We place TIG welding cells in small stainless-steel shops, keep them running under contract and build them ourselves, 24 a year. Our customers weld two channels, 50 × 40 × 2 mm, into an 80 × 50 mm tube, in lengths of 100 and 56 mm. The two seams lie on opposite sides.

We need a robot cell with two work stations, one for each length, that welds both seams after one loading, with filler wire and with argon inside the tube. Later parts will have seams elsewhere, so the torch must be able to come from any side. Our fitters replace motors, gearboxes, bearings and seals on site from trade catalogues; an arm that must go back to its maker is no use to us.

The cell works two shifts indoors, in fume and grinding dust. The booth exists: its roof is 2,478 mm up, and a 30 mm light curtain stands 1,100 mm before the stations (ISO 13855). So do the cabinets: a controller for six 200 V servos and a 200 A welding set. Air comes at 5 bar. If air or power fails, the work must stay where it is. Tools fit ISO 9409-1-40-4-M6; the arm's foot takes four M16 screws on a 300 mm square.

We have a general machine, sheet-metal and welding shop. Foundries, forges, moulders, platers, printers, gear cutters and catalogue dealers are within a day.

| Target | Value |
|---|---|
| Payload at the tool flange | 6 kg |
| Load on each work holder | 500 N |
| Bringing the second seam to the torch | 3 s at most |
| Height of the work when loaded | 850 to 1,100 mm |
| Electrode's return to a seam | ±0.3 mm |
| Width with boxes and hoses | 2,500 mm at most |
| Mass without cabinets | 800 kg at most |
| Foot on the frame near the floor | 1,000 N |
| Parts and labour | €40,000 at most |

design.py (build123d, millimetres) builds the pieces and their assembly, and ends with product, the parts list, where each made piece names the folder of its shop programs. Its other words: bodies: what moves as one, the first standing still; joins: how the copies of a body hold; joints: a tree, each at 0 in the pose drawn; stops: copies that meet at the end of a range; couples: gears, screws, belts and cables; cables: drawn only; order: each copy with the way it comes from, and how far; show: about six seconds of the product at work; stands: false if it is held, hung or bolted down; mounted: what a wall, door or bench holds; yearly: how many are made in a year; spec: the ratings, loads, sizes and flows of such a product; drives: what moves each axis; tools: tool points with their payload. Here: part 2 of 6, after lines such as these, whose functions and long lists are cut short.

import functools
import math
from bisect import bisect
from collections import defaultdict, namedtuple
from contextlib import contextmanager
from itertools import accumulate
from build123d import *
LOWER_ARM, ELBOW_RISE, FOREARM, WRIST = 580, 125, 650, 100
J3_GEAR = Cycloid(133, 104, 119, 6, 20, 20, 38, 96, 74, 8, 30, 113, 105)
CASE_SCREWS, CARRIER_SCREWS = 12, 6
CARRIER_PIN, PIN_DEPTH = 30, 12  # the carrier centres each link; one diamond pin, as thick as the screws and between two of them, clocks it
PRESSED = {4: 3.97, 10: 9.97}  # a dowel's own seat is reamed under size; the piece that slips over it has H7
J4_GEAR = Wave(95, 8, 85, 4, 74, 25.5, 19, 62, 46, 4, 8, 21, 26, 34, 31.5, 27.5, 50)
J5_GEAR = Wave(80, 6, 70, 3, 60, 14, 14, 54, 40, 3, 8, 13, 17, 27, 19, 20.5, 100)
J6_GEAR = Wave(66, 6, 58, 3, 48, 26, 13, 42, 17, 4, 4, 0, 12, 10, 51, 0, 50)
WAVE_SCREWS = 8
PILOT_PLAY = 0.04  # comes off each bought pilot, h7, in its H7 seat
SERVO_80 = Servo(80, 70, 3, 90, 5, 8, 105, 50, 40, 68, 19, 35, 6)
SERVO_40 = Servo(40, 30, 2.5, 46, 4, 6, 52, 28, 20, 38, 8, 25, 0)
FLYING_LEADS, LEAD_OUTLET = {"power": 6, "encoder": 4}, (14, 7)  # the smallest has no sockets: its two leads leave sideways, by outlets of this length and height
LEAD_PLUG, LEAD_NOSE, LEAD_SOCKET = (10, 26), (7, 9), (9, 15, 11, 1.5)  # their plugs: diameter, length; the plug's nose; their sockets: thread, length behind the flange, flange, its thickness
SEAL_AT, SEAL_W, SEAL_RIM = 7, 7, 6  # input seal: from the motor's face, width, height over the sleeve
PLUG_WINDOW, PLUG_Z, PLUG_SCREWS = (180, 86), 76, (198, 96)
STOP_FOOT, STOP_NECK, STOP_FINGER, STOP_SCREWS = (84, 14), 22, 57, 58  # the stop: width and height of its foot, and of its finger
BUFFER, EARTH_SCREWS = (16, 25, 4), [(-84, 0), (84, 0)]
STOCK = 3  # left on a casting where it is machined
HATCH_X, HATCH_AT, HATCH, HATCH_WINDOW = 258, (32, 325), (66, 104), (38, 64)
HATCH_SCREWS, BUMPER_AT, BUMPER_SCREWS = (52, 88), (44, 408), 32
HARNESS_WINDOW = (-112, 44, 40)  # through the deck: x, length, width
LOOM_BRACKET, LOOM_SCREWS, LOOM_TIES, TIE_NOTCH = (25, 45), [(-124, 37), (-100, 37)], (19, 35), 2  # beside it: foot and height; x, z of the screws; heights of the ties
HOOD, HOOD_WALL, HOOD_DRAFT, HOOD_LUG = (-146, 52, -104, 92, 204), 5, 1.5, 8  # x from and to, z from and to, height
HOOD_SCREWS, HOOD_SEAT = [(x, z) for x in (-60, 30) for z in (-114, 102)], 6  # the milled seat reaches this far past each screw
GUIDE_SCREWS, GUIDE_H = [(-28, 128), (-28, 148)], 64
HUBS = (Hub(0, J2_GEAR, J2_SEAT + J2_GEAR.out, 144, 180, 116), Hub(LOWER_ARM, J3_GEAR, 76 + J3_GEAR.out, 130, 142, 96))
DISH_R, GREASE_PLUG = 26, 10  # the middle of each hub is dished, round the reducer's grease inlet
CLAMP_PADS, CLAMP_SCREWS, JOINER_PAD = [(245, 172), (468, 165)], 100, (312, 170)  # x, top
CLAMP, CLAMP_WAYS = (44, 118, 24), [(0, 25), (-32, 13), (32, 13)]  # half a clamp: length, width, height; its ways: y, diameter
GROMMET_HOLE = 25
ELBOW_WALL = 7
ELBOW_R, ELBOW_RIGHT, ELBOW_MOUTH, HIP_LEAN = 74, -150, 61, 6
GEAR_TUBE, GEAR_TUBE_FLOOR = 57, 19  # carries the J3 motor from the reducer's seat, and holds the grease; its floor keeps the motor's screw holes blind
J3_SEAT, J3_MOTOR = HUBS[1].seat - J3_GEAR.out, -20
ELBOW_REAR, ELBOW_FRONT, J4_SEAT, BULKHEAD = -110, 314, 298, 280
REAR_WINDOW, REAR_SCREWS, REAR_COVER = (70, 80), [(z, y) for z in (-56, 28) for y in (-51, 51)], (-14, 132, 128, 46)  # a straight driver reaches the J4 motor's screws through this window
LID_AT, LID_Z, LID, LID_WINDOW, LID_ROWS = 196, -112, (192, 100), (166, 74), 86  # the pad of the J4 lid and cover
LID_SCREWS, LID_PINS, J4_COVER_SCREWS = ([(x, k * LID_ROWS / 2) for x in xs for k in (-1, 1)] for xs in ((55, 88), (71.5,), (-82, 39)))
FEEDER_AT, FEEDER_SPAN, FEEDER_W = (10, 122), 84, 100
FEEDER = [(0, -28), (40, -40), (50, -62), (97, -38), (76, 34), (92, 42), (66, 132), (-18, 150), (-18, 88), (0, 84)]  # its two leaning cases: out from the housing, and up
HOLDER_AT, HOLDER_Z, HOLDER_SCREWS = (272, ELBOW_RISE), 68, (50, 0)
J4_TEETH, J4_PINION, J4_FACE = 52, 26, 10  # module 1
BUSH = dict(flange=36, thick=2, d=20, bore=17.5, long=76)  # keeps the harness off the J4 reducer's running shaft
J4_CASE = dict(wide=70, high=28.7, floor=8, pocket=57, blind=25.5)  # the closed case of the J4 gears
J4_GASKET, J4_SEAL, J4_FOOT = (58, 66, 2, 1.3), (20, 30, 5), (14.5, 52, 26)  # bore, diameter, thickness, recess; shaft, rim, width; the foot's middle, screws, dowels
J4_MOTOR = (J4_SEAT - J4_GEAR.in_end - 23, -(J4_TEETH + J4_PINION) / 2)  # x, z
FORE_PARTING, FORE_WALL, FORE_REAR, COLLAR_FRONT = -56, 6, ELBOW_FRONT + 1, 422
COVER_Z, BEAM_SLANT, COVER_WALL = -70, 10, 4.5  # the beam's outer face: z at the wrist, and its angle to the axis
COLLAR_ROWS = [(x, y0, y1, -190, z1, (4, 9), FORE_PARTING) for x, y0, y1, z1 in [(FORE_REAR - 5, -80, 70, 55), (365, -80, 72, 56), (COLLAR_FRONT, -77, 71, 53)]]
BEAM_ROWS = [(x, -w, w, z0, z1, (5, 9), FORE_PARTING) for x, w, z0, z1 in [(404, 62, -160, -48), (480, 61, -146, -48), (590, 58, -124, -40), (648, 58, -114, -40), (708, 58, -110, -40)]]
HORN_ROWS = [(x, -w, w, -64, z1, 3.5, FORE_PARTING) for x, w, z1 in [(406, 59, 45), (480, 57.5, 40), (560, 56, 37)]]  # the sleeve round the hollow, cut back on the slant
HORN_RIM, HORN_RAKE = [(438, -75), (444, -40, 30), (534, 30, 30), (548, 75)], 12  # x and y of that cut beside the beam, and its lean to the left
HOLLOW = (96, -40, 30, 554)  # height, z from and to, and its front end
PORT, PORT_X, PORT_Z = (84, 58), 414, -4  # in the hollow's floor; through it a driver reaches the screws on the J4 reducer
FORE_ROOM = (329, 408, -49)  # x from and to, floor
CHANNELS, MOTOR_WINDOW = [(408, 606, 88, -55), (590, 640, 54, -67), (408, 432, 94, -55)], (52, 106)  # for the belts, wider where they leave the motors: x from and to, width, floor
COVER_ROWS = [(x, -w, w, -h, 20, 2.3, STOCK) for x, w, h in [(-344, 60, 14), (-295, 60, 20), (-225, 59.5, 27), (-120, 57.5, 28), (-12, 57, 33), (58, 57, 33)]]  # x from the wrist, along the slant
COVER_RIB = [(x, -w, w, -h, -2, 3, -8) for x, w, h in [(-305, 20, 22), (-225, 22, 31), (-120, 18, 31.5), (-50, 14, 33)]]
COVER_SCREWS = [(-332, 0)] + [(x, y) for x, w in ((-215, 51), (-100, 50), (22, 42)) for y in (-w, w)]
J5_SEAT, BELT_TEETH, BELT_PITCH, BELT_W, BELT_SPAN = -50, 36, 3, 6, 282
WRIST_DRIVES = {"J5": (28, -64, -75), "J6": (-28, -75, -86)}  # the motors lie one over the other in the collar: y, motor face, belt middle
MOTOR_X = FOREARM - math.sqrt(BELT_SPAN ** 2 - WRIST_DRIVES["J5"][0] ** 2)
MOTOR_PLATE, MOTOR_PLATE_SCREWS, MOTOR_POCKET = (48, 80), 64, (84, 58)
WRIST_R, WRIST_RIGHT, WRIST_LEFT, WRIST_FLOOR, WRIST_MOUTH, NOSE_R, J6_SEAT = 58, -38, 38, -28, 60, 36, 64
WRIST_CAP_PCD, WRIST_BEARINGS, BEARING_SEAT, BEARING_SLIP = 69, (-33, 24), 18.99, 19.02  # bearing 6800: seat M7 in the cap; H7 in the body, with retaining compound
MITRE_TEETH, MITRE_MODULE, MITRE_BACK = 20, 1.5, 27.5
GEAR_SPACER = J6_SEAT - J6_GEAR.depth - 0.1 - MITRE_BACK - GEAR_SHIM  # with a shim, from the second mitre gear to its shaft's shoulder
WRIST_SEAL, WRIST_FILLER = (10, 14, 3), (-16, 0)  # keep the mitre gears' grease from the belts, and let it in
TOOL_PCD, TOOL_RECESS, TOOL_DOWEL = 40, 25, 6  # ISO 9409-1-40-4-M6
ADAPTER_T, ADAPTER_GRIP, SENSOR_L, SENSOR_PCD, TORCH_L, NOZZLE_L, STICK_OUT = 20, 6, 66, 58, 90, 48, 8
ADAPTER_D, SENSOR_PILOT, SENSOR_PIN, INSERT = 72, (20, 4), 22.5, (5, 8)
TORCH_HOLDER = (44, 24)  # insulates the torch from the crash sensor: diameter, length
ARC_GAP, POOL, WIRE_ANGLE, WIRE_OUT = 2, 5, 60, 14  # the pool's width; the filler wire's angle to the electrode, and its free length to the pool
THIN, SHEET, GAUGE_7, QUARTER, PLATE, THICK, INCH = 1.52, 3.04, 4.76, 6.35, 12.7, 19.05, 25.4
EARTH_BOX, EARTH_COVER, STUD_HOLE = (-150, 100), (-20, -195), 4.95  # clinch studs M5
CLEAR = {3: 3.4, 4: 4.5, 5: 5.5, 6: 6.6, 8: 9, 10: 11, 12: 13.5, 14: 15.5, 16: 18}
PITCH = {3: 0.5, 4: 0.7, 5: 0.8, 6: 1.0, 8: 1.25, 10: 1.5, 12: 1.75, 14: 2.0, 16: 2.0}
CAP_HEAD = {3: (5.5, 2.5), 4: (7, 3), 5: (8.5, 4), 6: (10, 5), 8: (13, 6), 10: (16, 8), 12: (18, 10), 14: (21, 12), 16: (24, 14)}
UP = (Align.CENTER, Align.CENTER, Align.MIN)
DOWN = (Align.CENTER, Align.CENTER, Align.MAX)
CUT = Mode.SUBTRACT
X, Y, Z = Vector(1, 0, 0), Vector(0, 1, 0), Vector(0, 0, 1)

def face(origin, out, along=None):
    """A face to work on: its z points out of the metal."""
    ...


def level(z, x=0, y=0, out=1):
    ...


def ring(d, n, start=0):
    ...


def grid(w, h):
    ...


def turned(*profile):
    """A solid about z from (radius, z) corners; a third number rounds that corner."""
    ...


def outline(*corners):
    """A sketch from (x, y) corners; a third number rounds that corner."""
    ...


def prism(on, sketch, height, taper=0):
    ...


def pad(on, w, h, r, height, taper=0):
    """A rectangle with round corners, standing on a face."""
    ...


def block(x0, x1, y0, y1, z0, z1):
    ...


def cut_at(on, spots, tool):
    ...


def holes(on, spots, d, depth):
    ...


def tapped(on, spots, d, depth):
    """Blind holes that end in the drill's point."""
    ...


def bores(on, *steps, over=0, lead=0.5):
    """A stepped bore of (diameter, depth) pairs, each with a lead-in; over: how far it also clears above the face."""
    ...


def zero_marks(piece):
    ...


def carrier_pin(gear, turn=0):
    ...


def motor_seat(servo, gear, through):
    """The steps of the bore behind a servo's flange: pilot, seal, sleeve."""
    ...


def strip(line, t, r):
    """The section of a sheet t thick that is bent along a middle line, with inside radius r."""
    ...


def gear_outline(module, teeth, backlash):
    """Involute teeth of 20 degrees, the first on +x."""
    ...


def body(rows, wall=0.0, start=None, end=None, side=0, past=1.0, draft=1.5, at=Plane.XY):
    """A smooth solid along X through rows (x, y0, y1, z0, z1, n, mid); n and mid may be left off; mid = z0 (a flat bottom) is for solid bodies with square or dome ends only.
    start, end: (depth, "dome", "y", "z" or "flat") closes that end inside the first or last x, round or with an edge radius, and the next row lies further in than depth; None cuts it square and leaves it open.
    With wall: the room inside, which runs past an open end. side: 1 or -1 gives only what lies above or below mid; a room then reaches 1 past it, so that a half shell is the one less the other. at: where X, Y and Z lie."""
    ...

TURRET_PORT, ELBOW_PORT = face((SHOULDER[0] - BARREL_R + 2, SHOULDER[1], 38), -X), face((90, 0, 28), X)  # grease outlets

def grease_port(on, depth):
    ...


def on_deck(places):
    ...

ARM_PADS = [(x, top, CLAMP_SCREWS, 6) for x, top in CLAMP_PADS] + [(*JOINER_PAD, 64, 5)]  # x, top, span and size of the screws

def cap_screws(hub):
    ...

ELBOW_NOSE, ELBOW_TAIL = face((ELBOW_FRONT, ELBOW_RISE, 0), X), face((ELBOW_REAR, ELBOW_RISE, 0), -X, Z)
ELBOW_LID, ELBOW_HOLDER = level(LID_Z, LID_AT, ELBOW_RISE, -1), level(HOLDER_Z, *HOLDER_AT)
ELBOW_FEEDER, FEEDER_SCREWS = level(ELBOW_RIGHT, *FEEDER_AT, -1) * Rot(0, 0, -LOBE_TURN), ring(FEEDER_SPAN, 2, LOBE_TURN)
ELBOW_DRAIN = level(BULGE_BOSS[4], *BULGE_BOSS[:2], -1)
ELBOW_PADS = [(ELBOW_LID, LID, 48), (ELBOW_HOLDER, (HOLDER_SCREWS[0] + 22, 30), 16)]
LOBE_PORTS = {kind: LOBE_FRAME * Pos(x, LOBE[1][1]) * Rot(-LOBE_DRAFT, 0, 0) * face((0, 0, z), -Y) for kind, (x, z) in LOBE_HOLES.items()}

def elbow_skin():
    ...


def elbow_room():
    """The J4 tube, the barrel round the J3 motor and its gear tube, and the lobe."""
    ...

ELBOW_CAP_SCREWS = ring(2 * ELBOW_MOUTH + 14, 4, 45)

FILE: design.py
def make_elbow_housing():
    with BuildPart() as elbow:
        add(elbow_skin())
        add(elbow_room(), mode=CUT)
        add([block(ELBOW_FRONT, 400, 0, 250, -150, 150), block(-200, ELBOW_REAR, 40, 250, -150, 150), block(-100, 100, -100, 200, -200, ELBOW_RIGHT), block(-90, 90, -90, 90, J3_SEAT, 100)], mode=CUT)
        for on, (w, h), _ in ELBOW_PADS:
            add(pad(on, w + 8, h + 8, 10, 8), mode=CUT)
        bores(level(J3_SEAT), (J3_GEAR.pilot, J3_GEAR.rear + 2))
        tapped(level(J3_SEAT), ring(J3_GEAR.pcd, CASE_SCREWS), J3_GEAR.screw, 15)
        motor = level(J3_MOTOR, out=-1)
        holes(motor * Pos(0, 0, 8), [(0, 0)], 2 * GEAR_TUBE + 2, 8)
        bores(motor, *motor_seat(SERVO_80, J3_GEAR, GEAR_TUBE_FLOOR + 2))
        tapped(motor, ring(SERVO_80.pcd, 4, 45), SERVO_80.screw, 14.5)
        tapped(level(ELBOW_RIGHT, out=-1), ELBOW_CAP_SCREWS, 4, 11)
        bores(ELBOW_NOSE, (J4_GEAR.flange + 3, ELBOW_FRONT - J4_SEAT), (J4_GEAR.body, ELBOW_FRONT - BULKHEAD + 1))
        tapped(ELBOW_NOSE * Pos(0, 0, J4_SEAT - ELBOW_FRONT), ring(J4_GEAR.pcd, WAVE_SCREWS), J4_GEAR.screw, 11)
        tapped(ELBOW_TAIL, REAR_SCREWS, 4, 11)
        tapped(ELBOW_LID, LID_SCREWS + J4_COVER_SCREWS, 5, 11)
        holes(ELBOW_FEEDER, FEEDER_SCREWS, 6, 16)
        for on in LOBE_PORTS.values():
            holes(on * Pos(0, 0, 1), [(0, 0)], GROMMET_HOLE, ELBOW_WALL + 2)
        holes(ELBOW_HOLDER, grid(*HOLDER_SCREWS), 5, 16)
        grease_port(ELBOW_PORT, 12)
        holes(ELBOW_PORT, [(0, 0)], GREASE_PLUG - PITCH[GREASE_PLUG], 44)
        tapped(ELBOW_LID, LID_PINS, PRESSED[4], 9)
        holes(ELBOW_DRAIN, [(0, 0)], 6, 1.5 * ELBOW_WALL + 1)
        zero_marks("Elbow housing")
    return elbow.part


FORE_TAIL, FORE_SIDE = face((FORE_REAR, 0, 0), -X), Pos(FOREARM, 0, COVER_Z) * Rot(0, -BEAM_SLANT, 0)
FORE_PORT, J4_OUT = face((PORT_X, 0, PORT_Z), X), J4_SEAT + J4_GEAR.out
FORE_SEAT = (J4_GEAR.out_d, J4_OUT - FORE_REAR), (BUSH["flange"], J4_OUT - FORE_REAR + BUSH["thick"]), (J4_GEAR.shaft + 4, FORE_ROOM[0] - FORE_REAR + 1)


def obround(long, wide):
    with BuildSketch() as shape:
        SlotOverall(long, wide)
    return shape.sketch


def beyond_side(stock):
    """What lies outside the beam's slanting face."""
    return block(-400, 100, -100, 100, -150, -stock).moved(FORE_SIDE)


@functools.cache
def forearm_skin():
    """The collar, the beam that slants from it to the wrist, and the open sleeve beside the beam."""
    with BuildPart() as horn:
        add(body(HORN_ROWS))
        with BuildSketch(Plane.XY.offset(FORE_PARTING - 10)):
            add(outline(*HORN_RIM, (640, 75), (640, -75)))
        extrude(amount=130, dir=(-math.sin(math.radians(HORN_RAKE)), 0, math.cos(math.radians(HORN_RAKE))), mode=CUT)
    with BuildPart() as skin:
        add(body(COLLAR_ROWS, end=(7, "z")))
        add(body(BEAM_ROWS, end=(58, "z")))
        add(horn.part)
        add(beyond_side(STOCK), mode=CUT)
    return skin.part


@functools.cache
def forearm_room():
    """The hollow; behind its floor the motors' room with its window, and the belts' channel."""
    (x0, x1, floor), (high, z0, z1, end), out = FORE_ROOM, HOLLOW, -140
    with BuildPart() as room:
        add(body(COLLAR_ROWS, FORE_WALL))
        add(block(x0, x1, -80, 80, floor, 80), mode=Mode.INTERSECT)
        add(pad(level(out, MOTOR_X), *MOTOR_WINDOW, 4, floor - out + 6))
        for y, seat, _ in WRIST_DRIVES.values():
            add(pad(level(out, MOTOR_X, y), MOTOR_POCKET[0] - 4, MOTOR_POCKET[1] + 2 - 2 * STOCK * (y < 0), 6, seat - STOCK - out))
        add(pad(level(out, MOTOR_X), MOTOR_POCKET[0] - 4, MOTOR_POCKET[1], 6, WRIST_DRIVES["J6"][1] - STOCK - out))
        for x0, x1, wide, floor in CHANNELS:
            add(pad(level(out, (x0 + x1) / 2), x1 - x0, wide, 6, floor - out))
        add(turned((0, out), (J5_GEAR.body / 2 - STOCK, out), (J5_GEAR.body / 2 - STOCK, -39), (0, -39)).moved(Pos(FOREARM, 0)))
        add(beyond_side(STOCK + 1), mode=CUT)
        add(prism(FORE_PORT, obround(*PORT), FORE_ROOM[1] - PORT_X - 1))
        add(prism(face((PORT_X, 0, (z0 + z1) / 2), X), outline(*[(i * high / 2, j * (z1 - z0) / 2, 33) for i, j in ((-1, -1), (1, -1), (1, 1), (-1, 1))]), end - PORT_X))
    return room.part


def make_forearm():
    with BuildPart() as arm:
        add(forearm_skin())
        add([beyond_side(0), block(0, FORE_REAR, -100, 100, -200, 100)], mode=CUT)
        add(forearm_room(), mode=CUT)
        bores(FORE_TAIL, *FORE_SEAT)
        holes(FORE_TAIL, ring(J4_GEAR.out_pcd, J4_GEAR.out_n, 22.5), CLEAR[4], FORE_ROOM[0] - FORE_REAR + 1)
        for y, seat, _ in WRIST_DRIVES.values():
            add(pad(on := level(seat, MOTOR_X, y, -1), *MOTOR_POCKET, 6.5, 80), mode=CUT)
            tapped(on, grid(MOTOR_PLATE_SCREWS, 0), 4, 11)
        holes(level(-30, FOREARM), [(0, 0)], J5_GEAR.flange + 3, -30 - J5_SEAT)
        bores(level(J5_SEAT, FOREARM), (J5_GEAR.body, 30))
        tapped(level(J5_SEAT, FOREARM), ring(J5_GEAR.pcd, WAVE_SCREWS, 22.5), J5_GEAR.screw, 9)
        tapped(FORE_SIDE * level(0, out=-1), COVER_SCREWS, 4, 11)
        zero_marks("Forearm")
    return arm.part


COVER_LUG, COVER_REAR, COVER_TIP = 8, -339.5, dict(end=(57, "dome"))


@functools.cache
def cover_skin():
    """A dome that deepens toward the wrist, with a rib along its back; z = 0 is its rim."""
    with BuildPart() as skin:
        add(body(COVER_ROWS, **COVER_TIP))
        add(body(COVER_RIB, start=(30, "dome"), end=(40, "dome")))
        add(prism(face((0, 100, 0), -Y), outline((COVER_REAR, STOCK), (100, STOCK), (100, -50), (COVER_REAR + 3, -50)), 200), mode=Mode.INTERSECT)
    return skin.part


@functools.cache
def cover_room():
    with BuildPart() as room:
        add(body(COVER_ROWS, COVER_WALL, **COVER_TIP))
        add(block(COVER_SCREWS[0][0] + 7, 100, -100, 100, -50, STOCK + 1), mode=Mode.INTERSECT)
        holes(level(10), COVER_SCREWS[1:], 17, 60)
    return room.part


def make_belt_cover():
    with BuildPart() as cover:
        add(cover_skin())
        add([cover_room(), block(-400, 100, -100, 100, 0, 10)], mode=CUT)
        holes(level(-50, out=-1), COVER_SCREWS, 8.5, 50 - COVER_LUG)
        holes(level(-COVER_LUG, out=-1), COVER_SCREWS, CLEAR[4], COVER_LUG)
    return cover.part


WRIST_NOSE, J5_OUT = face((J6_SEAT, 0, 0), X), J5_SEAT + J5_GEAR.out


@functools.cache
def wrist_skin():
    with BuildPart() as skin:
        add(turned((0, WRIST_RIGHT - STOCK), (WRIST_R - 2, WRIST_RIGHT - STOCK), (WRIST_R, -3), (WRIST_R + 1, 0), (WRIST_R, 3), (WRIST_R - 1, 24, 32), (WRIST_MOUTH / 2 + 8, WRIST_LEFT + STOCK), (0, WRIST_LEFT + STOCK)))
        add(turned((0, -34), (NOSE_R + 0.5, -34), (NOSE_R, STOCK), (0, STOCK)).moved(WRIST_NOSE))
    return skin.part


@functools.cache
def wrist_room():
    with BuildPart() as room:
        add(turned((0, WRIST_FLOOR + STOCK), (WRIST_R - 11, WRIST_FLOOR + STOCK, 8), (WRIST_R - 10, 16, 14), (WRIST_MOUTH / 2 - STOCK, 28), (WRIST_MOUTH / 2 - STOCK, WRIST_LEFT + STOCK + 1), (0, WRIST_LEFT + STOCK + 1)))
        add(turned((0, -30), (J6_GEAR.body / 2 - STOCK, -30), (J6_GEAR.body / 2 - STOCK, STOCK + 1), (0, STOCK + 1)).moved(WRIST_NOSE))
    return room.part


def make_wrist_body():
    with BuildPart() as wrist:
        add(wrist_skin())
        add(wrist_room(), mode=CUT)
        add([block(-80, 80, -80, 80, -60, WRIST_RIGHT), block(-80, 80, -80, 80, WRIST_LEFT, 60), block(J6_SEAT, 90, -50, 50, -50, 50)], mode=CUT)
        bores(level(WRIST_LEFT), (WRIST_MOUTH, 14))
        holes(level(WRIST_FLOOR + 6), [(0, 0)], 50, 6)
        bores(level(WRIST_FLOOR), (BEARING_SLIP, WRIST_FLOOR - WRIST_BEARINGS[0]), lead=0.3)
        holes(level(WRIST_FLOOR), [(0, 0)], WRIST_SEAL[1], 10)
        holes(level(WRIST_FLOOR), ring(J5_GEAR.out_pcd, J5_GEAR.out_n, 22.5), CLEAR[3], 10)
        tapped(level(WRIST_LEFT), ring(WRIST_CAP_PCD, 4, 45), 3, 7.5)
        bores(level(WRIST_RIGHT, out=-1), (J5_GEAR.out_d, J5_OUT - WRIST_RIGHT))
        bores(WRIST_NOSE, (J6_GEAR.body, 31))
        tapped(WRIST_NOSE, ring(J6_GEAR.pcd, WAVE_SCREWS, 22.5), J6_GEAR.screw, 8.5)
        zero_marks("Wrist body")
    return wrist.part


# ======== Covers and small parts of the arm
CAP_T = 4


def hub_cap(hub):
    r, spigot = hub.mouth / 2 + 12.5, hub.mouth / 2 - 0.1
    with BuildPart() as cap:
        add(turned((0, 0), (spigot - 3, 0), (spigot - 3, -4), (spigot - 0.5, -4), (spigot, -3.5), (spigot, 0), (r, 0), (r, CAP_T - 1.5), (r - 1.5, CAP_T), (0, CAP_T)))
        holes(level(CAP_T), cap_screws(hub), CLEAR[4], CAP_T)
    return cap.part


def make_shoulder_cap():
    return hub_cap(HUBS[0])


COUPLER_SCREWS = [(0, -36), (0, 36)]


def make_arm_cap():
    with BuildPart() as cap:
        add(hub_cap(HUBS[1]))
        holes(level(CAP_T), COUPLER_SCREWS, 4, CAP_T)
    return cap.part


ELBOW_CAP = dict(r=ELBOW_R, flange=5, foot=ELBOW_MOUTH + 2, top=57, high=44, eye=SERVO_80.encoder_d / 2 + 1)


def make_elbow_cap():
    r, flange, foot, top, high, eye = ELBOW_CAP.values()
    with BuildPart() as cap:
        add(turned((foot - 4, 0), (r, 0), (r, flange - 1), (r - 1, flange), (foot, flange), (top, high - 3), (top - 4, high), (eye, high), (eye, high - 4), (top - 4, high - 4)))
        holes(level(flange), ELBOW_CAP_SCREWS, CLEAR[4], flange)
    return cap.part


WRIST_CAP = dict(r=WRIST_MOUTH / 2 + 9, spigot=WRIST_MOUTH / 2 - 0.02, low=WRIST_BEARINGS[1] - WRIST_LEFT, edge=3, crown=22, high=8)


def make_wrist_cap():
    r, spigot, low, edge, crown, high = WRIST_CAP.values()
    with BuildPart() as cap:
        add(turned((0, low + 8), (8.25, low + 8), (8.25, low + 5), (BEARING_SEAT / 2, low + 5), (BEARING_SEAT / 2, low + 0.3), (9.8, low), (spigot - 0.5, low), (spigot, low + 0.5), (spigot, 0), (r, 0), (r, edge - 1), (r - 1, edge), (spigot + 0.5, edge), (crown, high), (0, high)))
        holes(level(edge), ring(WRIST_CAP_PCD, 4, 45), CLEAR[3], edge)
        holes(level(high), [WRIST_FILLER], 6, high - low)
    return cap.part


def hood_wall(x, high, side):
    """A place on the hood's left (1) or right (-1) wall."""
    slope = math.tan(math.radians(HOOD_DRAFT))
    return face((x, side * (high + STOCK) * slope - HOOD[2 + (side > 0)], high), Vector(0, -side, slope))


HOOD_HOLES = {"power": hood_wall(-84, 112, 1), "encoder": hood_wall(-84, 146, 1), "torch": hood_wall(-46, 76, 1), "shoulder": hood_wall(15, 66, -1), "brakes": level(HOOD[4], -96, 44)}
HOOD_VENT, HOOD_VENTS = 9, [hood_wall(x, z, side) for x in range(-26, 31, 14) for z in (26, 176) for side in (-1, 1)]  # for the motor's heat


def hood_shell(wall):
    x0, x1, z0, z1, high = HOOD
    rear, front = 44 - wall, 16 - wall
    with BuildPart() as shell:
        add(prism(level(-STOCK), outline((x1 - wall, wall - z1, front), (x1 - wall, -z0 - wall, front), (x0 + wall, -z0 - wall, rear), (x0 + wall, wall - z1, rear)), high + STOCK - wall, HOOD_DRAFT))
        fillet(shell.edges().group_by(Axis.Z)[-1], 8 - wall)
    return shell.part


@functools.cache
def hood_skin():
    """Over the J1 motor; it stands on the deck, with y = -z of the turret."""
    with BuildPart() as hood:
        add(hood_shell(0))
        add([pad(level(-STOCK, x, y - math.copysign(2, y)), 20, 22, 6, HOOD_LUG + 2 + STOCK, 2) for x, y in on_deck(HOOD_SCREWS)])
    return hood.part


def make_waist_hood():
    with BuildPart() as hood:
        add(hood_skin())
        add(hood_shell(HOOD_WALL), mode=CUT)
        split(bisect_by=Plane.XY)
        add([pad(level(HOOD_LUG, x, y + math.copysign(15 - HOOD_SEAT, y)), 30, 30, 1, 5) for x, y in on_deck(HOOD_SCREWS)], mode=CUT)
        holes(level(HOOD_LUG), on_deck(HOOD_SCREWS), CLEAR[5], HOOD_LUG)
        for places, d in ((HOOD_HOLES.values(), GROMMET_HOLE), (HOOD_VENTS, HOOD_VENT)):
            add([Solid.make_cylinder(d / 2, HOOD_WALL + 2, Plane(on * Pos(0, 0, -HOOD_WALL - 1))) for on in places], mode=CUT)
    return hood.part


SOCKET_PLATE, SOCKET_AT, SOCKET_SCREWS = (66, 38), (REAR_COVER[0], 11, 0), grid(56, 0)  # on two posts of the elbow's cover, with which it comes out of the tail
SOCKET_PITCH, COVER_FLANGE = (16, 18), 8
LEAD_SPOTS = {(joint, kind): (i * SOCKET_PITCH[0], j * SOCKET_PITCH[1]) for i, joint in enumerate(("J6", "J5", "J4"), -1) for j, kind in ((0.5, "power"), (-0.5, "encoder"))}


@functools.cache
def elbow_cover_skin():
    """A flange, and a dome in which the looms' branches turn to their sockets."""
    middle, w, h, high = REAR_COVER
    with BuildPart() as skin:
        add(pad(level(-STOCK, middle), w - 18, h - 46, 18, high + STOCK, 3))
        fillet(skin.edges().group_by(Axis.Z)[-1], 10)
        add(pad(level(-STOCK, middle), w, h, 38, COVER_FLANGE + 2 + STOCK, 3))
    return skin.part


@functools.cache
def elbow_cover_room():
    middle, w, h, high = REAR_COVER
    with BuildPart() as room:
        add(pad(level(-STOCK, middle), w - 30, h - 58, 12, high + STOCK - 6, 3))
        fillet(room.edges().group_by(Axis.Z)[-1], 4)
        cut_at(level(0, *SOCKET_AT[:2]), SOCKET_SCREWS, turned((0, -STOCK), (4.5, -STOCK), (5.5, high), (0, high)))
    return room.part


def make_elbow_cover():
    with BuildPart() as cover:
        add(elbow_cover_skin())
        add(elbow_cover_room(), mode=CUT)
        split(bisect_by=Plane.XY)
        holes(level(COVER_FLANGE + 3), REAR_SCREWS, 8.5, 3)
        holes(level(COVER_FLANGE), REAR_SCREWS, CLEAR[4], COVER_FLANGE)
        tapped(level(0, *SOCKET_AT[:2], -1), SOCKET_SCREWS, 4, 11)
    return cover.part


def flat(w, h, r, t, *patterns):
    """A plate about its middle, with (spots, diameter) patterns of holes."""
    with BuildPart() as plate:
        add(pad(level(0), w, h, r, t))
        for spots, d in patterns:
            holes(level(t), spots, d, t)
    return plate.part


def make_socket_plate():
    return flat(*SOCKET_PLATE, 5, THIN, (SOCKET_SCREWS, CLEAR[4]), (LEAD_SPOTS.values(), LEAD_SOCKET[0] + 0.2))


def make_hatch():
    return flat(*HATCH, 5, THIN, (grid(*HATCH_SCREWS), CLEAR[4]))


SOCKETS = {"Arm socket": (-63, 36), "Signal socket": (-3, 28)}  # x, thread
BOARD_AT, BOARD_HOLES, BATTERY_AT, PLATE_STUDS = (53, -14), (58, 34), (47, 27), [(-33, -31), (-33, 31)]


def around(at, spots):
    return [(at[0] + x, at[1] + y) for x, y in spots]


def make_connector_plate():
    return flat(PLUG_SCREWS[0] + 16, PLUG_SCREWS[1] + 18, 6, SHEET, (grid(*PLUG_SCREWS), CLEAR[5]), *[([(x, 0)], d + 0.5) for x, d in SOCKETS.values()], (PLATE_STUDS, STUD_HOLE), (around(BOARD_AT, grid(*BOARD_HOLES)), CLEAR[3]), (around(BATTERY_AT, grid(72, 0)), 3))


BOARD = (66, 42, 1.6)
CELL_PLUG, FRESH_PLUG, BACKUP_PLUGS = (-22, 4), (-13, 4), {"J1 to J3": (15, 4), "J4 to J6": (24, 4)}  # pin 1 of each, the plus; a fresh pack goes on before the old one comes off
XH_PITCH, XH_HIGH, XH_CASE = 2.5, 7, (5.75, 7.5)  # JST XH
PACK_DIODE, DIODE_Y = (2.6, 4.4, 0.3, 2.3), -8  # one behind each pack's plug, so that neither pack charges the other


def make_battery_board():
    return flat(*BOARD[:2], 2, BOARD[2], (grid(*BOARD_HOLES), 3.2))


def make_waist_stop():
    """Stands in a groove behind the drum, whose sides take the blow. At the motor's peak its finger carries 100 N m of the 480 that it bears; y is up."""
    (wide, high), neck = STOP_FOOT, STOP_NECK / 2
    with BuildPart() as stop:
        half = [(wide / 2, 0), (wide / 2, high, 1), (neck, high, 6), (neck, STOP_FINGER, 1)]
        add(prism(level(0), outline(*half, *[(-x, *rest) for x, *rest in half[::-1]]), INCH))
        holes(face((0, high, INCH / 2), Y), grid(STOP_SCREWS, 0), CLEAR[8], high)
    return stop.part


def make_waist_buffer():
    return flat(*BUFFER[:2], 2, BUFFER[2])

def make_harness_bracket():
    """Stands on the deck at the harness window's edge; two ties hold both looms to it, and take the pull of the waist's loop."""
    x, long, wide = HARNESS_WINDOW
    edge, (foot, high) = -wide / 2 - SHEET / 2, LOOM_BRACKET
    with BuildPart() as bracket:
        add(prism(face((x - long / 2, 0, 0), X), strip([(-wide / 2 - foot, SHEET / 2), (edge, SHEET / 2), (edge, high)], SHEET, SHEET), long))
        holes(level(SHEET), on_deck(LOOM_SCREWS), CLEAR[5], SHEET)
        add([pad(face((x + k * long / 2, -wide / 2, z), -Y), 2 * TIE_NOTCH, 6, 1, SHEET) for k in (-1, 1) for z in LOOM_TIES], mode=CUT)
    return bracket.part


def make_cable_guide():
    """Stands on the deck, and keeps the looms off it as they swing under the shoulder."""
    (x, z0), (_, z1) = GUIDE_SCREWS
    with BuildPart() as guide:
        add(prism(face((0, -z0 + 10, 0), -Y), strip([(x - 12, SHEET / 2), (x + 28, SHEET / 2), (x + 28, GUIDE_H), (x + 50, GUIDE_H)], SHEET, SHEET), 96))
        holes(level(SHEET), on_deck(GUIDE_SCREWS), CLEAR[5], SHEET)
    return guide.part


def make_cable_clamp():
    """One of two like halves; z = 0 is its back. The lines slide in the ways."""
    long, wide, high = CLAMP
    with BuildPart() as clamp:
        add(prism(face((-long / 2, 0, 0), X), outline((-wide / 2, 0, 5), (wide / 2, 0, 5), (wide / 2, high), (-wide / 2, high)), long))
        for y, d in CLAMP_WAYS:
            holes(face((long / 2, y, high), X), [(0, 0)], d, long)
        holes(level(high), grid(0, CLAMP_SCREWS), CLEAR[6], high)
    return clamp.part


SMALL_SCREWS = ring(SERVO_40.pcd, 2, 45)


def make_motor_plate():  # slotted, to tension the belt
    with BuildPart() as plate:
        add(flat(*MOTOR_PLATE, 6, SHEET, ([(0, 0)], SERVO_40.pilot + 0.2), (SMALL_SCREWS, CLEAR[4])))
        with BuildSketch():
            with Locations(*grid(0, MOTOR_PLATE_SCREWS)):
                SlotCenterToCenter(4, CLEAR[4], rotation=90)
        extrude(amount=SHEET, mode=CUT)
    return plate.part


FOOT_AT = (J4_MOTOR[0] + J4_FOOT[0] - LID_AT, 0)
FOOT_SCREWS, FOOT_PINS = grid(0, J4_FOOT[1]), grid(0, J4_FOOT[2])
J4_AXIS, J4_MOTOR_SCREWS = (J4_MOTOR[1], 0), grid(0, SERVO_40.pcd)
LUG_FOOT = face((J4_MOTOR[1] - LID_Z, 0, J4_FOOT[0]), X, -Z)


def lid_part(seam, end, t, *patterns):
    """What lies on the pad between the seam at the J4 motor's flange and one end."""
    y = LID[1] / 2
    with BuildPart() as plate:
        add(prism(level(0), outline(*[(seam, -y, 2), (end, -y, 10), (end, y, 10), (seam, y, 2)][::1 if end > seam else -1]), t))
        for spots, d in patterns:
            holes(level(t), spots, d, t)
    return plate.part


LID_ROUNDS, LID_SLOTS = zip(LID_PINS, around(FOOT_AT, FOOT_PINS))
LID_SLOT = 5


def make_j4_lid():
    """Carries the gear case, and stays on. Of each pair of dowels one has a hole, reamed H7, and one a slot that takes up an error of pitch."""
    with BuildPart() as lid:
        add(lid_part(J4_MOTOR[0] - LID_AT, LID[0] / 2, GAUGE_7, (LID_SCREWS, CLEAR[5]), (around(FOOT_AT, FOOT_SCREWS), CLEAR[6]), ([FOOT_AT], CLEAR[8]), (LID_ROUNDS, 4)))
        with BuildSketch():
            with Locations(*LID_SLOTS):
                SlotOverall(LID_SLOT, 4, rotation=90)
        extrude(amount=GAUGE_7, mode=CUT)
    return lid.part


def make_j4_cover():
    """Under it the J4 motor is drawn back by its shaft's length, with its pinion, and lifted out."""
    return lid_part(J4_MOTOR[0] - LID_AT - 0.5, -LID[0] / 2, THIN, (J4_COVER_SCREWS, CLEAR[5]))


def make_j4_lug():
    """Motor seat and gear case in one; x runs from the motor's axis toward the lid. Its foot and its bore set the mesh."""
    wide, high, floor, pocket, blind = J4_CASE.values()
    bush, rim, seal = J4_SEAL
    with BuildPart() as lug:
        add(block(J4_AXIS[0] - wide / 2, LUG_FOOT.position.X, -wide / 2, wide / 2, 0, high))
        bores(level(0, out=-1), (SERVO_40.pilot, blind))
        bores(level(high, *J4_AXIS), (J4_GASKET[1] + 0.4, J4_GASKET[3]), (pocket, high - floor), lead=0)
        bores(level(floor, *J4_AXIS), (rim, seal))
        holes(level(floor), [J4_AXIS], bush + 2, floor)
        tapped(level(0, out=-1), J4_MOTOR_SCREWS, 4, 14)
        tapped(LUG_FOOT, FOOT_SCREWS, 6, 15)
        tapped(LUG_FOOT, FOOT_PINS, PRESSED[4], 9)
        holes(LUG_FOOT, [(0, 0)], 8, 12)  # grease plug
        holes(LUG_FOOT, [(0, 0)], 6.8, LUG_FOOT.position.X)
    return lug.part


J4_BACKLASH, PINION_HUB = 0.08, (20, 7)  # on each gear: the centres may close by 0.2


def make_j4_gear():
    with BuildPart() as gear:
        extrude(gear_outline(1, J4_TEETH, J4_BACKLASH), J4_FACE + 3)
        bores(level(J4_FACE + 3), (J4_GEAR.in_d, 3), (J4_GEAR.bore, J4_FACE + 3), lead=0.3)
        holes(level(J4_FACE), ring(J4_GEAR.in_pcd, 3), CLEAR[3], J4_FACE)
    return gear.part


def make_j4_pinion():
    with BuildPart() as pinion:
        extrude(gear_outline(1, J4_PINION, J4_BACKLASH), J4_FACE)
        Cylinder(PINION_HUB[0] / 2, PINION_HUB[1], align=DOWN)
        holes(level(J4_FACE), [(0, 0)], SERVO_40.shaft, 30)
        holes(face((PINION_HUB[0] / 2, 0, -PINION_HUB[1] / 2), X), [(0, 0)], 4, PINION_HUB[0] / 2)
    return pinion.part


def make_cable_bush():
    """Its flange is shut in between the J4 reducer's output and the forearm."""
    flange, thick, d, bore, long = BUSH.values()
    return turned((bore / 2, -long), (d / 2 - 0.3, -long), (d / 2, 0.3 - long), (d / 2, 0), (flange / 2 - 0.05, 0), (flange / 2 - 0.05, thick), (bore / 2 + 1, thick), (bore / 2, thick - 1))


CROSS_SHAFT = dict(d=10, low=WRIST_DRIVES["J6"][2] - 5, collar=(WRIST_BEARINGS[1] - 6, WRIST_BEARINGS[1]), top=WRIST_BEARINGS[1] + 5)
CROSS_FLATS = (WRIST_DRIVES["J6"][2], -MITRE_BACK + 4.5)
CROSS_CENTRE = (1.4, 2.4)  # it is ground between centres: their radius and depth
CROSS_RELIEF = (9.6, 1.1)  # the grinding wheel's run-out at each side of the collar: diameter, width


def make_cross_shaft():  # takes the J6 drive through the J5 reducer
    d, low, (c0, c1), top = CROSS_SHAFT.values()
    r, (mouth, deep) = d / 2, CROSS_CENTRE
    with BuildPart() as shaft:
        add(turned((0, low + deep), (mouth, low), (r - 0.5, low), (r, low + 0.5), (r, c0), (6.25, c0), (6.25, c1), (r, c1), (r, top - 0.5), (r - 0.5, top), (mouth, top), (0, top - deep)))
        for z in (c0 - CROSS_RELIEF[1], c1):
            add(washer(CROSS_RELIEF[0], d + 1, CROSS_RELIEF[1]).moved(Pos(0, 0, z)), mode=CUT)
        for z in CROSS_FLATS:
            add(block(r - 0.5, r + 1, -r, r, z - 3.5, z + 3.5), mode=CUT)
    return shaft.part


def make_gear_spacer():
    return washer(J6_GEAR.in_d + 0.1, J6_GEAR.shaft, GEAR_SPACER)


FLANGE_T, FLANGE_FLOOR = WRIST - J6_SEAT - J6_GEAR.out, 10


def make_tool_flange():
    with BuildPart() as flange:
        add(turned((0, -3), (24.5, -3), (25, -2.5), (25, FLANGE_T - 0.5), (24.5, FLANGE_T), (0, FLANGE_T)))
        bores(level(-3, out=-1), (J6_GEAR.out_d, 3))
        bores(level(FLANGE_T), (TOOL_RECESS, FLANGE_T - FLANGE_FLOOR))
        holes(level(FLANGE_FLOOR), [(0, 0)], 7, FLANGE_FLOOR)
        holes(level(FLANGE_FLOOR), ring(J6_GEAR.out_pcd, J6_GEAR.out_n, 45), CLEAR[4], FLANGE_FLOOR)
        tapped(level(FLANGE_T), ring(TOOL_PCD, 4, 45), 6, 13)
        tapped(level(FLANGE_T), ring(TOOL_PCD, 1), TOOL_DOWEL, TOOL_DOWEL + 2)  # reamed H7
        zero_marks("Tool flange")
    return flange.part


def make_torch_insulator():
    """Fits the crash sensor to the flange. It is the second barrier after the torch holder: should that fail, no welding current passes the arm's bearings."""
    r = ADAPTER_D / 2
    with BuildPart() as disc:
        add(turned((0, -4), (TOOL_RECESS / 2 - 0.55, -4), (TOOL_RECESS / 2 - 0.05, -3.5), (TOOL_RECESS / 2 - 0.05, 0), (r - 0.5, 0), (r, 0.5), (r, ADAPTER_T - 0.5), (r - 0.5, ADAPTER_T), (0, ADAPTER_T)))
        holes(level(ADAPTER_T), ring(TOOL_PCD, 4, 45), 12.5, ADAPTER_T - ADAPTER_GRIP)
        holes(level(ADAPTER_T), ring(TOOL_PCD, 4, 45), CLEAR[6], ADAPTER_T)
        tapped(level(ADAPTER_T), ring(SENSOR_PCD, 4), INSERT[0], INSERT[1] + 3)  # for brass inserts
        bores(level(ADAPTER_T), (SENSOR_PILOT[0], SENSOR_PILOT[1] + 0.5))
        tapped(level(ADAPTER_T), ring(SENSOR_PCD, 1, SENSOR_PIN), PRESSED[4], 8)
        holes(level(ADAPTER_T), ring(TOOL_PCD, 1), TOOL_DOWEL + 0.1, ADAPTER_T)
    return disc.part


# ======== Bought units of the arm
def cycloid_case(g):
    p, c = (g.pilot - PILOT_PLAY) / 2, g.carrier / 2 + 0.05
    with BuildPart() as case:
        add(turned((c, -g.rear), (p - 0.8, -g.rear), (p, 0.8 - g.rear), (p, 0), (g.flange / 2, 0), (g.flange / 2, g.thick), (p, g.thick), (p, g.out - 6), (c, g.out - 6), (c, 12), (c - 8, 12), (c - 8, -4), (c, -4)))
        holes(level(g.thick), ring(g.pcd, CASE_SCREWS), CLEAR[g.screw], g.thick)
    return case.part


def cycloid_carrier(g):
    c, eye = (g.carrier - PILOT_PLAY) / 2, g.sleeve / 2 + 0.1
    with BuildPart() as carrier:
        add(turned((eye, -g.rear), (c, -g.rear), (c, -4.05), (c - 8.1, -4.05), (c - 8.1, 12.05), (c, 12.05), (c, g.out - 0.8), (c - 0.8, g.out), (eye, g.out)))
        holes(level(g.out), ring(g.out_pcd, CARRIER_SCREWS), g.out_screw, 2 * g.out_screw + 2)
        holes(level(g.out), carrier_pin(g), g.out_screw, PIN_DEPTH)
    return carrier.part


def draw_screw(servo):
    return 5 if servo.shaft < 20 else 6


def cycloid_input(g, servo):
    """The input gear, from the motor's face."""
    r = g.sleeve / 2
    with BuildPart() as gear:
        add(turned((servo.shaft / 2, SEAL_AT - 1), (r, SEAL_AT - 1), (r, g.gear - 1), (r - 1, g.gear), (CLEAR[draw_screw(servo)] / 2, g.gear), (CLEAR[draw_screw(servo)] / 2, servo.shaft_l), (servo.shaft / 2, servo.shaft_l)))
        add(block(0, servo.shaft / 2 + 2.8, -servo.key / 2, servo.key / 2, 0, servo.shaft_l), mode=CUT)
    return gear.part


def lip_seal(shaft, bore, wide):
    """Its closed back lies on z = 0; its lip and open side look along z, to the grease. Its rubber rim is 0.3 over the bore."""
    r, rim, t = shaft / 2, bore / 2 + 0.15, (bore - shaft) / 12
    return turned((r + 0.8 * t, 0), (rim, 0), (rim, wide), (rim - 1.5 * t, wide), (rim - 1.5 * t, 2 * t), (r + 2 * t, 2 * t), (r + t, wide), (r, wide))


def input_seal(g):
    return lip_seal(g.sleeve, g.sleeve + 2 * SEAL_RIM, SEAL_W)


def wave_housing(g):
    b, eye = (g.body - PILOT_PLAY) / 2, g.shaft / 2 + 0.05
    with BuildPart() as case:
        add(turned((eye, -g.depth), (b - 0.8, -g.depth), (b, 0.8 - g.depth), (b, 0), (g.flange / 2, 0), (g.flange / 2, g.thick), (b, g.thick), (b, g.out - 4), (g.out_d / 2 + 0.05, g.out - 4), (g.out_d / 2 + 0.05, 2), (eye, 2)))
        holes(level(g.thick), ring(g.pcd, WAVE_SCREWS), CLEAR[g.screw], g.thick)
    return case.part


def wave_output(g):
    eye = g.shaft / 2 + 0.05 if g.bore else 0
    with BuildPart() as disc:
        add(turned((eye, 2.05), (r := (g.out_d - PILOT_PLAY) / 2, 2.05), (r, g.out - 0.5), (r - 0.5, g.out), (eye, g.out)))
        holes(level(g.out), ring(g.out_pcd, g.out_n), g.out_screw, 2 * g.out_screw + 1)
    return disc.part


def wave_input(g):
    top = g.out - 0.5 if g.bore else 1.9
    with BuildPart() as shaft:
        add(turned((g.bore / 2, -g.in_end), (g.in_d / 2, -g.in_end), (g.in_d / 2, -g.depth - 0.1), (g.shaft / 2, -g.depth - 0.1), (g.shaft / 2, top), (g.bore / 2, top)))
        if g.in_pcd:
            holes(level(-g.in_end, out=-1), ring(g.in_pcd, 3), 3, 4.7)
        else:
            add(block(g.in_d / 2 - 0.5, g.in_d, -5, 5, -g.in_end, 16 - g.in_end), mode=CUT)
    return shaft.part


def servo_section(s):
    """Square, with the corners cut back to let the flange's screws pass."""
    a, c = s.frame / 2, s.pcd / 2 * math.sqrt(2) - s.frame / 2 - (1.5 * CAP_HEAD[s.screw][0] / 2 + 1.5)
    return outline((a, -c), (a, c), (c, a), (-c, a), (-a, c), (-a, -c), (-c, -a), (c, -a))


def servo_stator(s):
    with BuildPart() as stator:
        add(pad(level(-s.flange), s.frame, s.frame, 0.11 * s.frame, s.flange))
        add(prism(level(-s.stator), servo_section(s), s.stator - s.flange))
        Cylinder((s.pilot - PILOT_PLAY) / 2, s.pilot_h, align=UP)
        holes(level(0), ring(s.pcd, 2, 45), CLEAR[s.screw] if s.key else s.screw, s.flange)  # the smallest has these two tapped
        holes(level(0), ring(s.pcd, 2, 135), CLEAR[s.screw], s.flange)
        holes(level(s.pilot_h), [(0, 0)], s.shaft + 0.1, s.stator + s.pilot_h)
        holes(level(-s.flange - 6), [(0, 0)], s.frame / 2 + 1, s.stator - s.flange - 12)
        if s.frame > 100:  # rating plate, and the lifting eye on top
            add(pad(face((s.frame / 2, 0, -s.stator / 2 - 8), X), 56, 96, 3, 1.2))
            add(turned((0, 0), (11, 0), (11, 12), (8, 14), (8, 30, 3), (0, 30)).moved(face((0, s.frame / 2, 12 - s.stator), Y)))
    return stator.part


def servo_rotor(s):
    r, drum, back = s.shaft / 2, s.frame / 4, -s.stator - s.brake - 4
    disc = (-s.stator - 0.45 * s.brake, -s.stator - 0.45 * s.brake - 2)
    with BuildPart() as rotor:
        add(turned((0, back), (r, back), (r, disc[1]), (0.33 * s.frame, disc[1]), (0.33 * s.frame, disc[0]), (r, disc[0]), (r, 6.1 - s.stator), (drum, 6.1 - s.stator), (drum, -s.flange - 6.1), (r, -s.flange - 6.1), (r, s.shaft_l - 0.5), (r - 0.5, s.shaft_l), (0, s.shaft_l)))
        if s.key:
            add(block(0, r + 2.5, -s.key / 2, s.key / 2, SEAL_AT + 1, s.shaft_l - 2))
            holes(level(s.shaft_l), [(0, 0)], draw_screw(s), 18)
        else:
            add(block(r - 0.5, r + 1, -r, r, 6, s.shaft_l), mode=CUT)
    return rotor.part


def lead_exit(kind):
    """Where a flying lead leaves the smallest servo, and the way that it comes there: the power lead from +y, the encoder's from -y."""
    s, (long, high) = SERVO_40, LEAD_OUTLET
    side, z = {"power": (1, -s.stator - s.brake / 2), "encoder": (-1, -s.stator - s.brake - 4.5)}[kind]
    return (s.frame + high) / 2, side * long / 2, z, Y * -side


def lead_outlet(kind):
    (x, _, z, _), (long, high) = lead_exit(kind), LEAD_OUTLET
    return pad(face((x + high / 2, 0, z), -X), long, FLYING_LEADS[kind] + 3, 1, high + 3.5)


def servo_brake(s):
    with BuildPart() as brake:
        add(prism(level(-s.stator - s.brake), servo_section(s), s.brake))
        holes(level(-s.stator), [(0, 0)], s.shaft + 1, s.brake)
        holes(level(-s.stator - 0.45 * s.brake + 0.2), [(0, 0)], 0.66 * s.frame + 1, 2.4)
        if s.frame > 100:  # terminal box, underneath
            add(pad(face((0, -s.frame / 2, -s.stator + 3), -Y), 84, 2 * s.brake + 44, 24, 56))
            fillet(brake.edges().group_by(Axis.Y)[0], 20)
        elif s is SERVO_40:
            add(lead_outlet("power"))
        else:  # power socket
            add(pad(face((-s.frame / 2, 0, -s.stator - s.brake / 2), -X), 14, 16, 2, 0.12 * s.frame))
    return brake.part


def servo_encoder(s):
    z, r = -s.stator - s.brake, s.encoder_d / 2
    with BuildPart() as encoder:
        add(turned((0, z - s.encoder), (r - 2, z - s.encoder, 0.15 * r), (r, z), (r - 3, z), (r - 3, z - 0.6 * s.encoder), (0, z - 0.6 * s.encoder)))
        add(lead_outlet("encoder") if s is SERVO_40 else pad(face(encoder_socket(s)[:3], X), 12, 7, 2, 0.1 * s.frame + 2.5))
    return encoder.part


def encoder_socket(s):
    """Where its keyed plug goes in, and which way."""
    return -s.encoder_d / 2 - 0.1 * s.frame, 0, -s.stator - s.brake - 4.5, X


PULLEY_R = BELT_TEETH * BELT_PITCH / (2 * math.pi)


def pulley(bore):
    """HTD 3M, flanged, about its middle."""
    r = PULLEY_R - 0.38
    with BuildPart() as wheel:
        with BuildSketch(Plane.XY.offset(-4)):
            Circle(r)
            with PolarLocations(r - 0.3, BELT_TEETH):
                Circle(1, mode=CUT)
        extrude(amount=8)
        with Locations((0, 0, -4.5), (0, 0, 4.5)):
            Cylinder(r + 2, 1)
        holes(level(5), [(0, 0)], bore, 10)
    return wheel.part


def set_pulley(bore):
    with BuildPart() as wheel:
        add(pulley(bore))
        holes(face((PULLEY_R + 2, 0, 0), X), [(0, 0)], 4, PULLEY_R + 2)
    return wheel.part


J5_PULLEY_SEAT = J5_SEAT - J5_GEAR.in_end - WRIST_DRIVES["J5"][2]


def make_j5_pulley():
    with BuildPart() as wheel:
        add(pulley(J5_GEAR.bore))
        add(turned((J5_GEAR.bore / 2, 5), (16, 5), (16, J5_PULLEY_SEAT + 3), (J5_GEAR.in_d / 2, J5_PULLEY_SEAT + 3), (J5_GEAR.in_d / 2, J5_PULLEY_SEAT), (J5_GEAR.bore / 2, J5_PULLEY_SEAT)))
        holes(level(-5, out=-1), ring(J5_GEAR.in_pcd, 3), 6, 5)
        holes(level(-5, out=-1), ring(J5_GEAR.in_pcd, 3), CLEAR[3], 5 + J5_PULLEY_SEAT)
    return wheel.part


def belt(span):
    """HTD 3M round two equal pulleys, the second at x = span."""
    def point(s, h):
        half = span + math.pi * PULLEY_R
        side, s = divmod(s % (2 * half), half)
        a = max(s - span, 0) / PULLEY_R
        x, y = min(s, span) + (PULLEY_R + h) * math.sin(a), (PULLEY_R + h) * math.cos(a)
        return (span - x, -y) if side else (x, y)

    with BuildPart() as loop:
        with BuildSketch(Plane.XY.offset(-BELT_W / 2)):
            with Locations((span / 2, 0)):
                SlotCenterToCenter(span, 2 * PULLEY_R + 1.6)
            Polygon(*[point((k + 0.5) * BELT_PITCH + u, h) for k in range(round(2 * span / BELT_PITCH) + BELT_TEETH) for u, h in ((-0.9, -0.38), (-0.45, -1.4), (0.45, -1.4), (0.9, -0.38))], align=None, mode=CUT)
        extrude(amount=BELT_W)
    return loop.part


def make_mitre_gear():
    """Straight bevel teeth about z, the apex at the origin, the first tooth on +x."""
    cone, pitch = MITRE_MODULE * MITRE_TEETH / math.sqrt(2), math.pi / 4
    base = math.asin(math.sin(pitch) * math.cos(math.radians(20)))
    involute = lambda a: math.acos(math.cos(a) / math.cos(base)) / math.sin(base) - math.acos(math.tan(base) / math.tan(a)) if a > base else 0
    root, tip = pitch - 1.25 * MITRE_MODULE / cone, pitch + MITRE_MODULE / cone
    flank = [(a, math.pi / 2 / MITRE_TEETH - 0.003 + involute(pitch) - involute(a)) for a in (root, base, (base + pitch) / 2, pitch, (pitch + tip) / 2, tip)]
    turns = [(math.tan(a), 2 * math.pi * k / MITRE_TEETH + h) for k in range(MITRE_TEETH) for a, h in [(a, -h) for a, h in flank] + flank[::-1]]
    heel, toe = cone * math.sqrt(2), (cone - 6) * math.sqrt(2)
    with BuildPart() as gear:
        add(Solid.make_loft([Wire.make_polygon([(z * r * math.cos(t), z * r * math.sin(t), z) for r, t in turns]) for z in (9, 18)], ruled=True))
        add(turned((0, 12), (toe - 12, 12), (toe - 9.5, 9.5), (heel - 9.5, 9.5), (heel - 17.5, 17.5), (0, 17.5)), mode=Mode.INTERSECT)
        with Locations((0, 0, 17)):
            Cylinder(12, MITRE_BACK - 17, align=UP)
        holes(level(MITRE_BACK), [(0, 0)], CROSS_SHAFT["d"], MITRE_BACK)
        holes(face((12, 0, MITRE_BACK - 4.5), X), [(0, 0)], 4, 12)
    return gear.part


SHANK, SHANK_FLAT, SHANK_SCREW = (20, 14), 9, -4.5  # the shanks of torch and holder are clocked and held by a set screw on a flat
SENSOR_SCREW = face((17, 0, SENSOR_L + SHANK_SCREW), X)


def make_crash_sensor():
    pilot, high = (SENSOR_PILOT[0] - PILOT_PLAY) / 2, SENSOR_PILOT[1]
    with BuildPart() as sensor:
        add(turned((0, -high), (pilot - 0.5, -high), (pilot, 0.5 - high), (pilot, 0), (34, 0), (34, 6), (24, 6), (24, 24), (20, 26), *[(r, z + u) for z in (26, 33, 40, 47) for r, u in ((25, 3), (25, 4), (20, 7))], (17, 57), (17, SENSOR_L), (0, SENSOR_L)))
        bores(level(SENSOR_L), (SHANK[0], SHANK[1] + 2))
        holes(SENSOR_SCREW, [(0, 0)], 6, 17)
        holes(level(6), ring(SENSOR_PCD, 4), CLEAR[4], 6)
        holes(level(6), ring(SENSOR_PCD, 1, SENSOR_PIN), 4, 6)
    return sensor.part


def torch_shank():
    """Under z = 0, with its flat on +x."""
    r, long = (SHANK[0] - PILOT_PLAY) / 2, SHANK[1]
    add(turned((0, -long), (r - 0.5, -long), (r, 0.5 - long), (r, 0), (0, 0)))
    add(block(SHANK_FLAT, r + 1, -r, r, SHANK_SCREW - 4, SHANK_SCREW + 4), mode=CUT)


def make_torch_holder():
    """8 of laminate and 26 of creepage lie between the torch's shank or its sunk set screw and the crash sensor, for the arc's starting voltage."""
    r, long = TORCH_HOLDER[0] / 2, TORCH_HOLDER[1]
    with BuildPart() as holder:
        torch_shank()
        add(turned((0, 0), (r - 1, 0), (r, 1), (r, long - 1), (r - 1, long), (0, long)))
        bores(level(long), (SHANK[0], SHANK[1] + 2))
        holes(face((r, 0, long + SHANK_SCREW), X), [(0, 0)], 6, r)
    return holder.part


TORCH_PORT, PORT_RAKE, PORT_L, GUIDE_Y, GUIDE_R, GUIDE_STEM = 56, 45, 28, -34, 1.6, 10
GUIDE_SET, GUIDE_BEND = (-25, 72, 96), 20  # the wire guide is set in to this y between two heights, beside the nozzle
TORCH_TIP, BARREL_D = TORCH_L + NOZZLE_L + STICK_OUT, 32
TORCH_PORTS = {side: level(z, 0, y) * Rot(-side * (90 + PORT_RAKE), 0, 0) for side, y, z in ((1, 12, TORCH_PORT + 7), (-1, GUIDE_Y, TORCH_PORT))}  # power and gas on the left, filler wire on the right; both lean toward the wrist
GUIDE_CLAMP, GUIDE_CLAMP_Z, PINCH_Y, SLIT = (44, -46, 34, 22), 3, 24, 3.2  # width, y from and to, height
GUIDE_OUTLINE = [(k * x, y, 3) for k in (1, -1) for x, y in [(12, GUIDE_CLAMP[1]), (GUIDE_CLAMP[0] / 2, -24), (GUIDE_CLAMP[0] / 2, GUIDE_CLAMP[2])][::k]]


def make_torch_body():
    with BuildPart() as torch:
        torch_shank()
        add(turned((0, 0), (BARREL_D / 2, 0), (BARREL_D / 2, 30), (19, 32), (19, 68), (14, 74), (12, TORCH_L), (7, TORCH_L), (7, TORCH_L + 22), (1.2, TORCH_L + 22), (1.2, 40), (0, 40)))
        add(turned((0, 0), (8, 0), (8, PORT_L), (0, PORT_L)).moved(TORCH_PORTS[1]))
    return torch.part


def make_guide_clamp():
    """A slit block on the torch's barrel; the wire guide slides and turns in its arm, and a set screw holds it."""
    wide, y0, y1, high = GUIDE_CLAMP
    side = face((wide / 2, 0, high / 2), X)
    with BuildPart() as clamp:
        add(prism(level(0), outline(*GUIDE_OUTLINE), high))
        bores(level(high), (BARREL_D + 0.04, high))
        add(block(-SLIT / 2, SLIT / 2, 0, y1, 0, high), mode=CUT)
        holes(level(high), [(0, GUIDE_Y)], GUIDE_STEM, high)
        holes(side, [(PINCH_Y, 0)], CLEAR[5], wide / 2)
        holes(side, [(PINCH_Y, 0)], 5, wide)
        holes(face((0, y0, high / 2), -Y), [(0, 0)], 4, GUIDE_Y - y0)
    return clamp.part


def make_wire_guide():
    """Aims the filler wire at the pool under the electrode, at 30 degrees to the work."""
    pool, angle, (out, start, end), r = TORCH_TIP + ARC_GAP, math.radians(WIRE_ANGLE), GUIDE_SET, GUIDE_STEM / 2 - 0.02
    with BuildPart() as guide:
        with BuildLine(Plane.YZ):
            FilletPolyline((GUIDE_Y, TORCH_PORT), (GUIDE_Y, start), (out, end), (out, pool + out / math.tan(angle)), (-WIRE_OUT * math.sin(angle), pool - WIRE_OUT * math.cos(angle)), radius=GUIDE_BEND)
        with BuildSketch(Plane((0, GUIDE_Y, TORCH_PORT))):
            Circle(GUIDE_R)
            Circle(0.7, mode=CUT)
        sweep()
        add(turned((0, 0), (r - 0.5, 0), (r, 0.5), (r, TORCH_PORT - 14), (9, TORCH_PORT - 12), (9, TORCH_PORT + 6), (4, TORCH_PORT + 10), (0, TORCH_PORT + 10)).moved(Pos(0, GUIDE_Y)))
        add(turned((0, 0), (6.5, 0), (6.5, PORT_L), (0, PORT_L)).moved(TORCH_PORTS[-1]))
    return guide.part


def make_torch_nozzle():
    return turned((7, 0), (11, 0), (11, 28), (8, NOZZLE_L), (5.5, NOZZLE_L), (7, 26))


def make_electrode():
    return turned((0, 40), (1.2, 40), (1.2, TORCH_TIP - 5), (0.2, TORCH_TIP), (0, TORCH_TIP))


FEEDER_PORTS = {k: face((k * (FEEDER_W / 2 + 18), -104, 30), X * k) for k in (-1, 1)}  # the wire comes in behind, and leaves in front


def make_wire_feeder():
    """Roller case over motor case, both leaning in; y is down."""
    side = face((-FEEDER_W / 2, 0, 0), X)
    with BuildPart() as feeder:
        add(prism(side, outline(*[(-up, out, 3) for out, up in FEEDER]), FEEDER_W))
        add(prism(side * Pos(0, 0, -4), outline((-52, 18, 6), (-46, 74, 6), (-122, 54, 6), (-134, 2, 6)), FEEDER_W + 8))  # lids of the rollers
        for port in FEEDER_PORTS.values():
            add(turned((0, -20), (11, -20), (11, -8), (8, -6), (8, 0), (0, 0)).moved(port))
        holes(level(110), FEEDER_SCREWS, 12, 104)
        holes(level(6), FEEDER_SCREWS, CLEAR[6], 6)
    return feeder.part


JUNCTION_INLETS = {kind: face((-112, y, 24), -X) for kind, y in (("power", -132), ("control", -104))}


def make_torch_junction():
    """Gas valve and power terminal, in two cases; the lines come in by a block of glands under them."""
    with BuildPart() as junction:
        add(pad(level(0, 0, -35), HOLDER_SCREWS[0] + 22, 130, 6, 5))
        for y, h in ((8, 70), (-78, 78)):
            add(pad(level(0, 0, y), 74, h, 8, 46))
        fillet(junction.edges().group_by(Axis.Z)[-1], 5)
        add(pad(level(2, -60, -118), 62, 60, 5, 40))
        for on in JUNCTION_INLETS.values():
            add(nut(0, 22, 8).moved(on * Pos(0, 0, -21)))
            add(turned((0, -13), (10, -13), (10, 0, 2), (0, 0)).moved(on))
        add(turned((0, 0), (9, 0), (9, 12), (0, 12)).moved(face((12, -39, 26), Y)))  # gas union between the cases
        holes(level(46), grid(*HOLDER_SCREWS), 10, 41)
        holes(level(5), grid(*HOLDER_SCREWS), CLEAR[5], 5)
    return junction.part


COUPLER_AXIS, COUPLER_ENDS, JOINER_AXIS, JOINER_ENDS = 43, (-78, 96), 26, (-40, 76)
COUPLER_OUTLET = face((COUPLER_ENDS[1] + 8, -9, COUPLER_AXIS), X)


def make_cable_coupler():
    """A flared boot, a capped socket and, beside it, the gas union; the torch's line leaves by the gland in the cap."""
    (low, high), axis = COUPLER_ENDS, face((0, 0, COUPLER_AXIS), X)
    with BuildPart() as coupler:
        add(flat(30, 88, 6, 4, (COUPLER_SCREWS, CLEAR[4])))
        add(pad(level(0, 6), 36, 30, 6, COUPLER_AXIS - 14))
        add(turned((0, low), (17, low), (19, low + 8), (34, 14), (34, 26, 3), (0, 26)).moved(axis))
        add(turned((0, 26), (25, 26), (25, 34), (23, 36), (25, 38), (25, high, 12), (0, high)).moved(axis * Pos(0, -9)))
        add(turned((0, 26), (9, 26), (9, 44), (7, 46), (7, 78, 3), (0, 78)).moved(axis * Pos(0, 24)))
        add(turned((0, -10), (11, -10), (11, 0, 2), (0, 0)).moved(COUPLER_OUTLET))
    return coupler.part


def make_cable_joiner():
    """Plug and socket of the welding line, with ribbed grips, on a saddle."""
    low, high = JOINER_ENDS
    grips = [(r, z + u) for z in (-10, 2, 26, 38) for r, u in ((23, 0), (21, 2), (21, 5), (23, 7))]
    with BuildPart() as joiner:
        add(flat(26, 82, 5, 5, (grid(0, ARM_PADS[2][2]), CLEAR[5])))
        add(turned((0, low), (15, low), (17, low + 14), (23, low + 20), *grips, (23, high - 20), (15, high), (0, high)).moved(face((0, 0, JOINER_AXIS), X)))
    return joiner.part
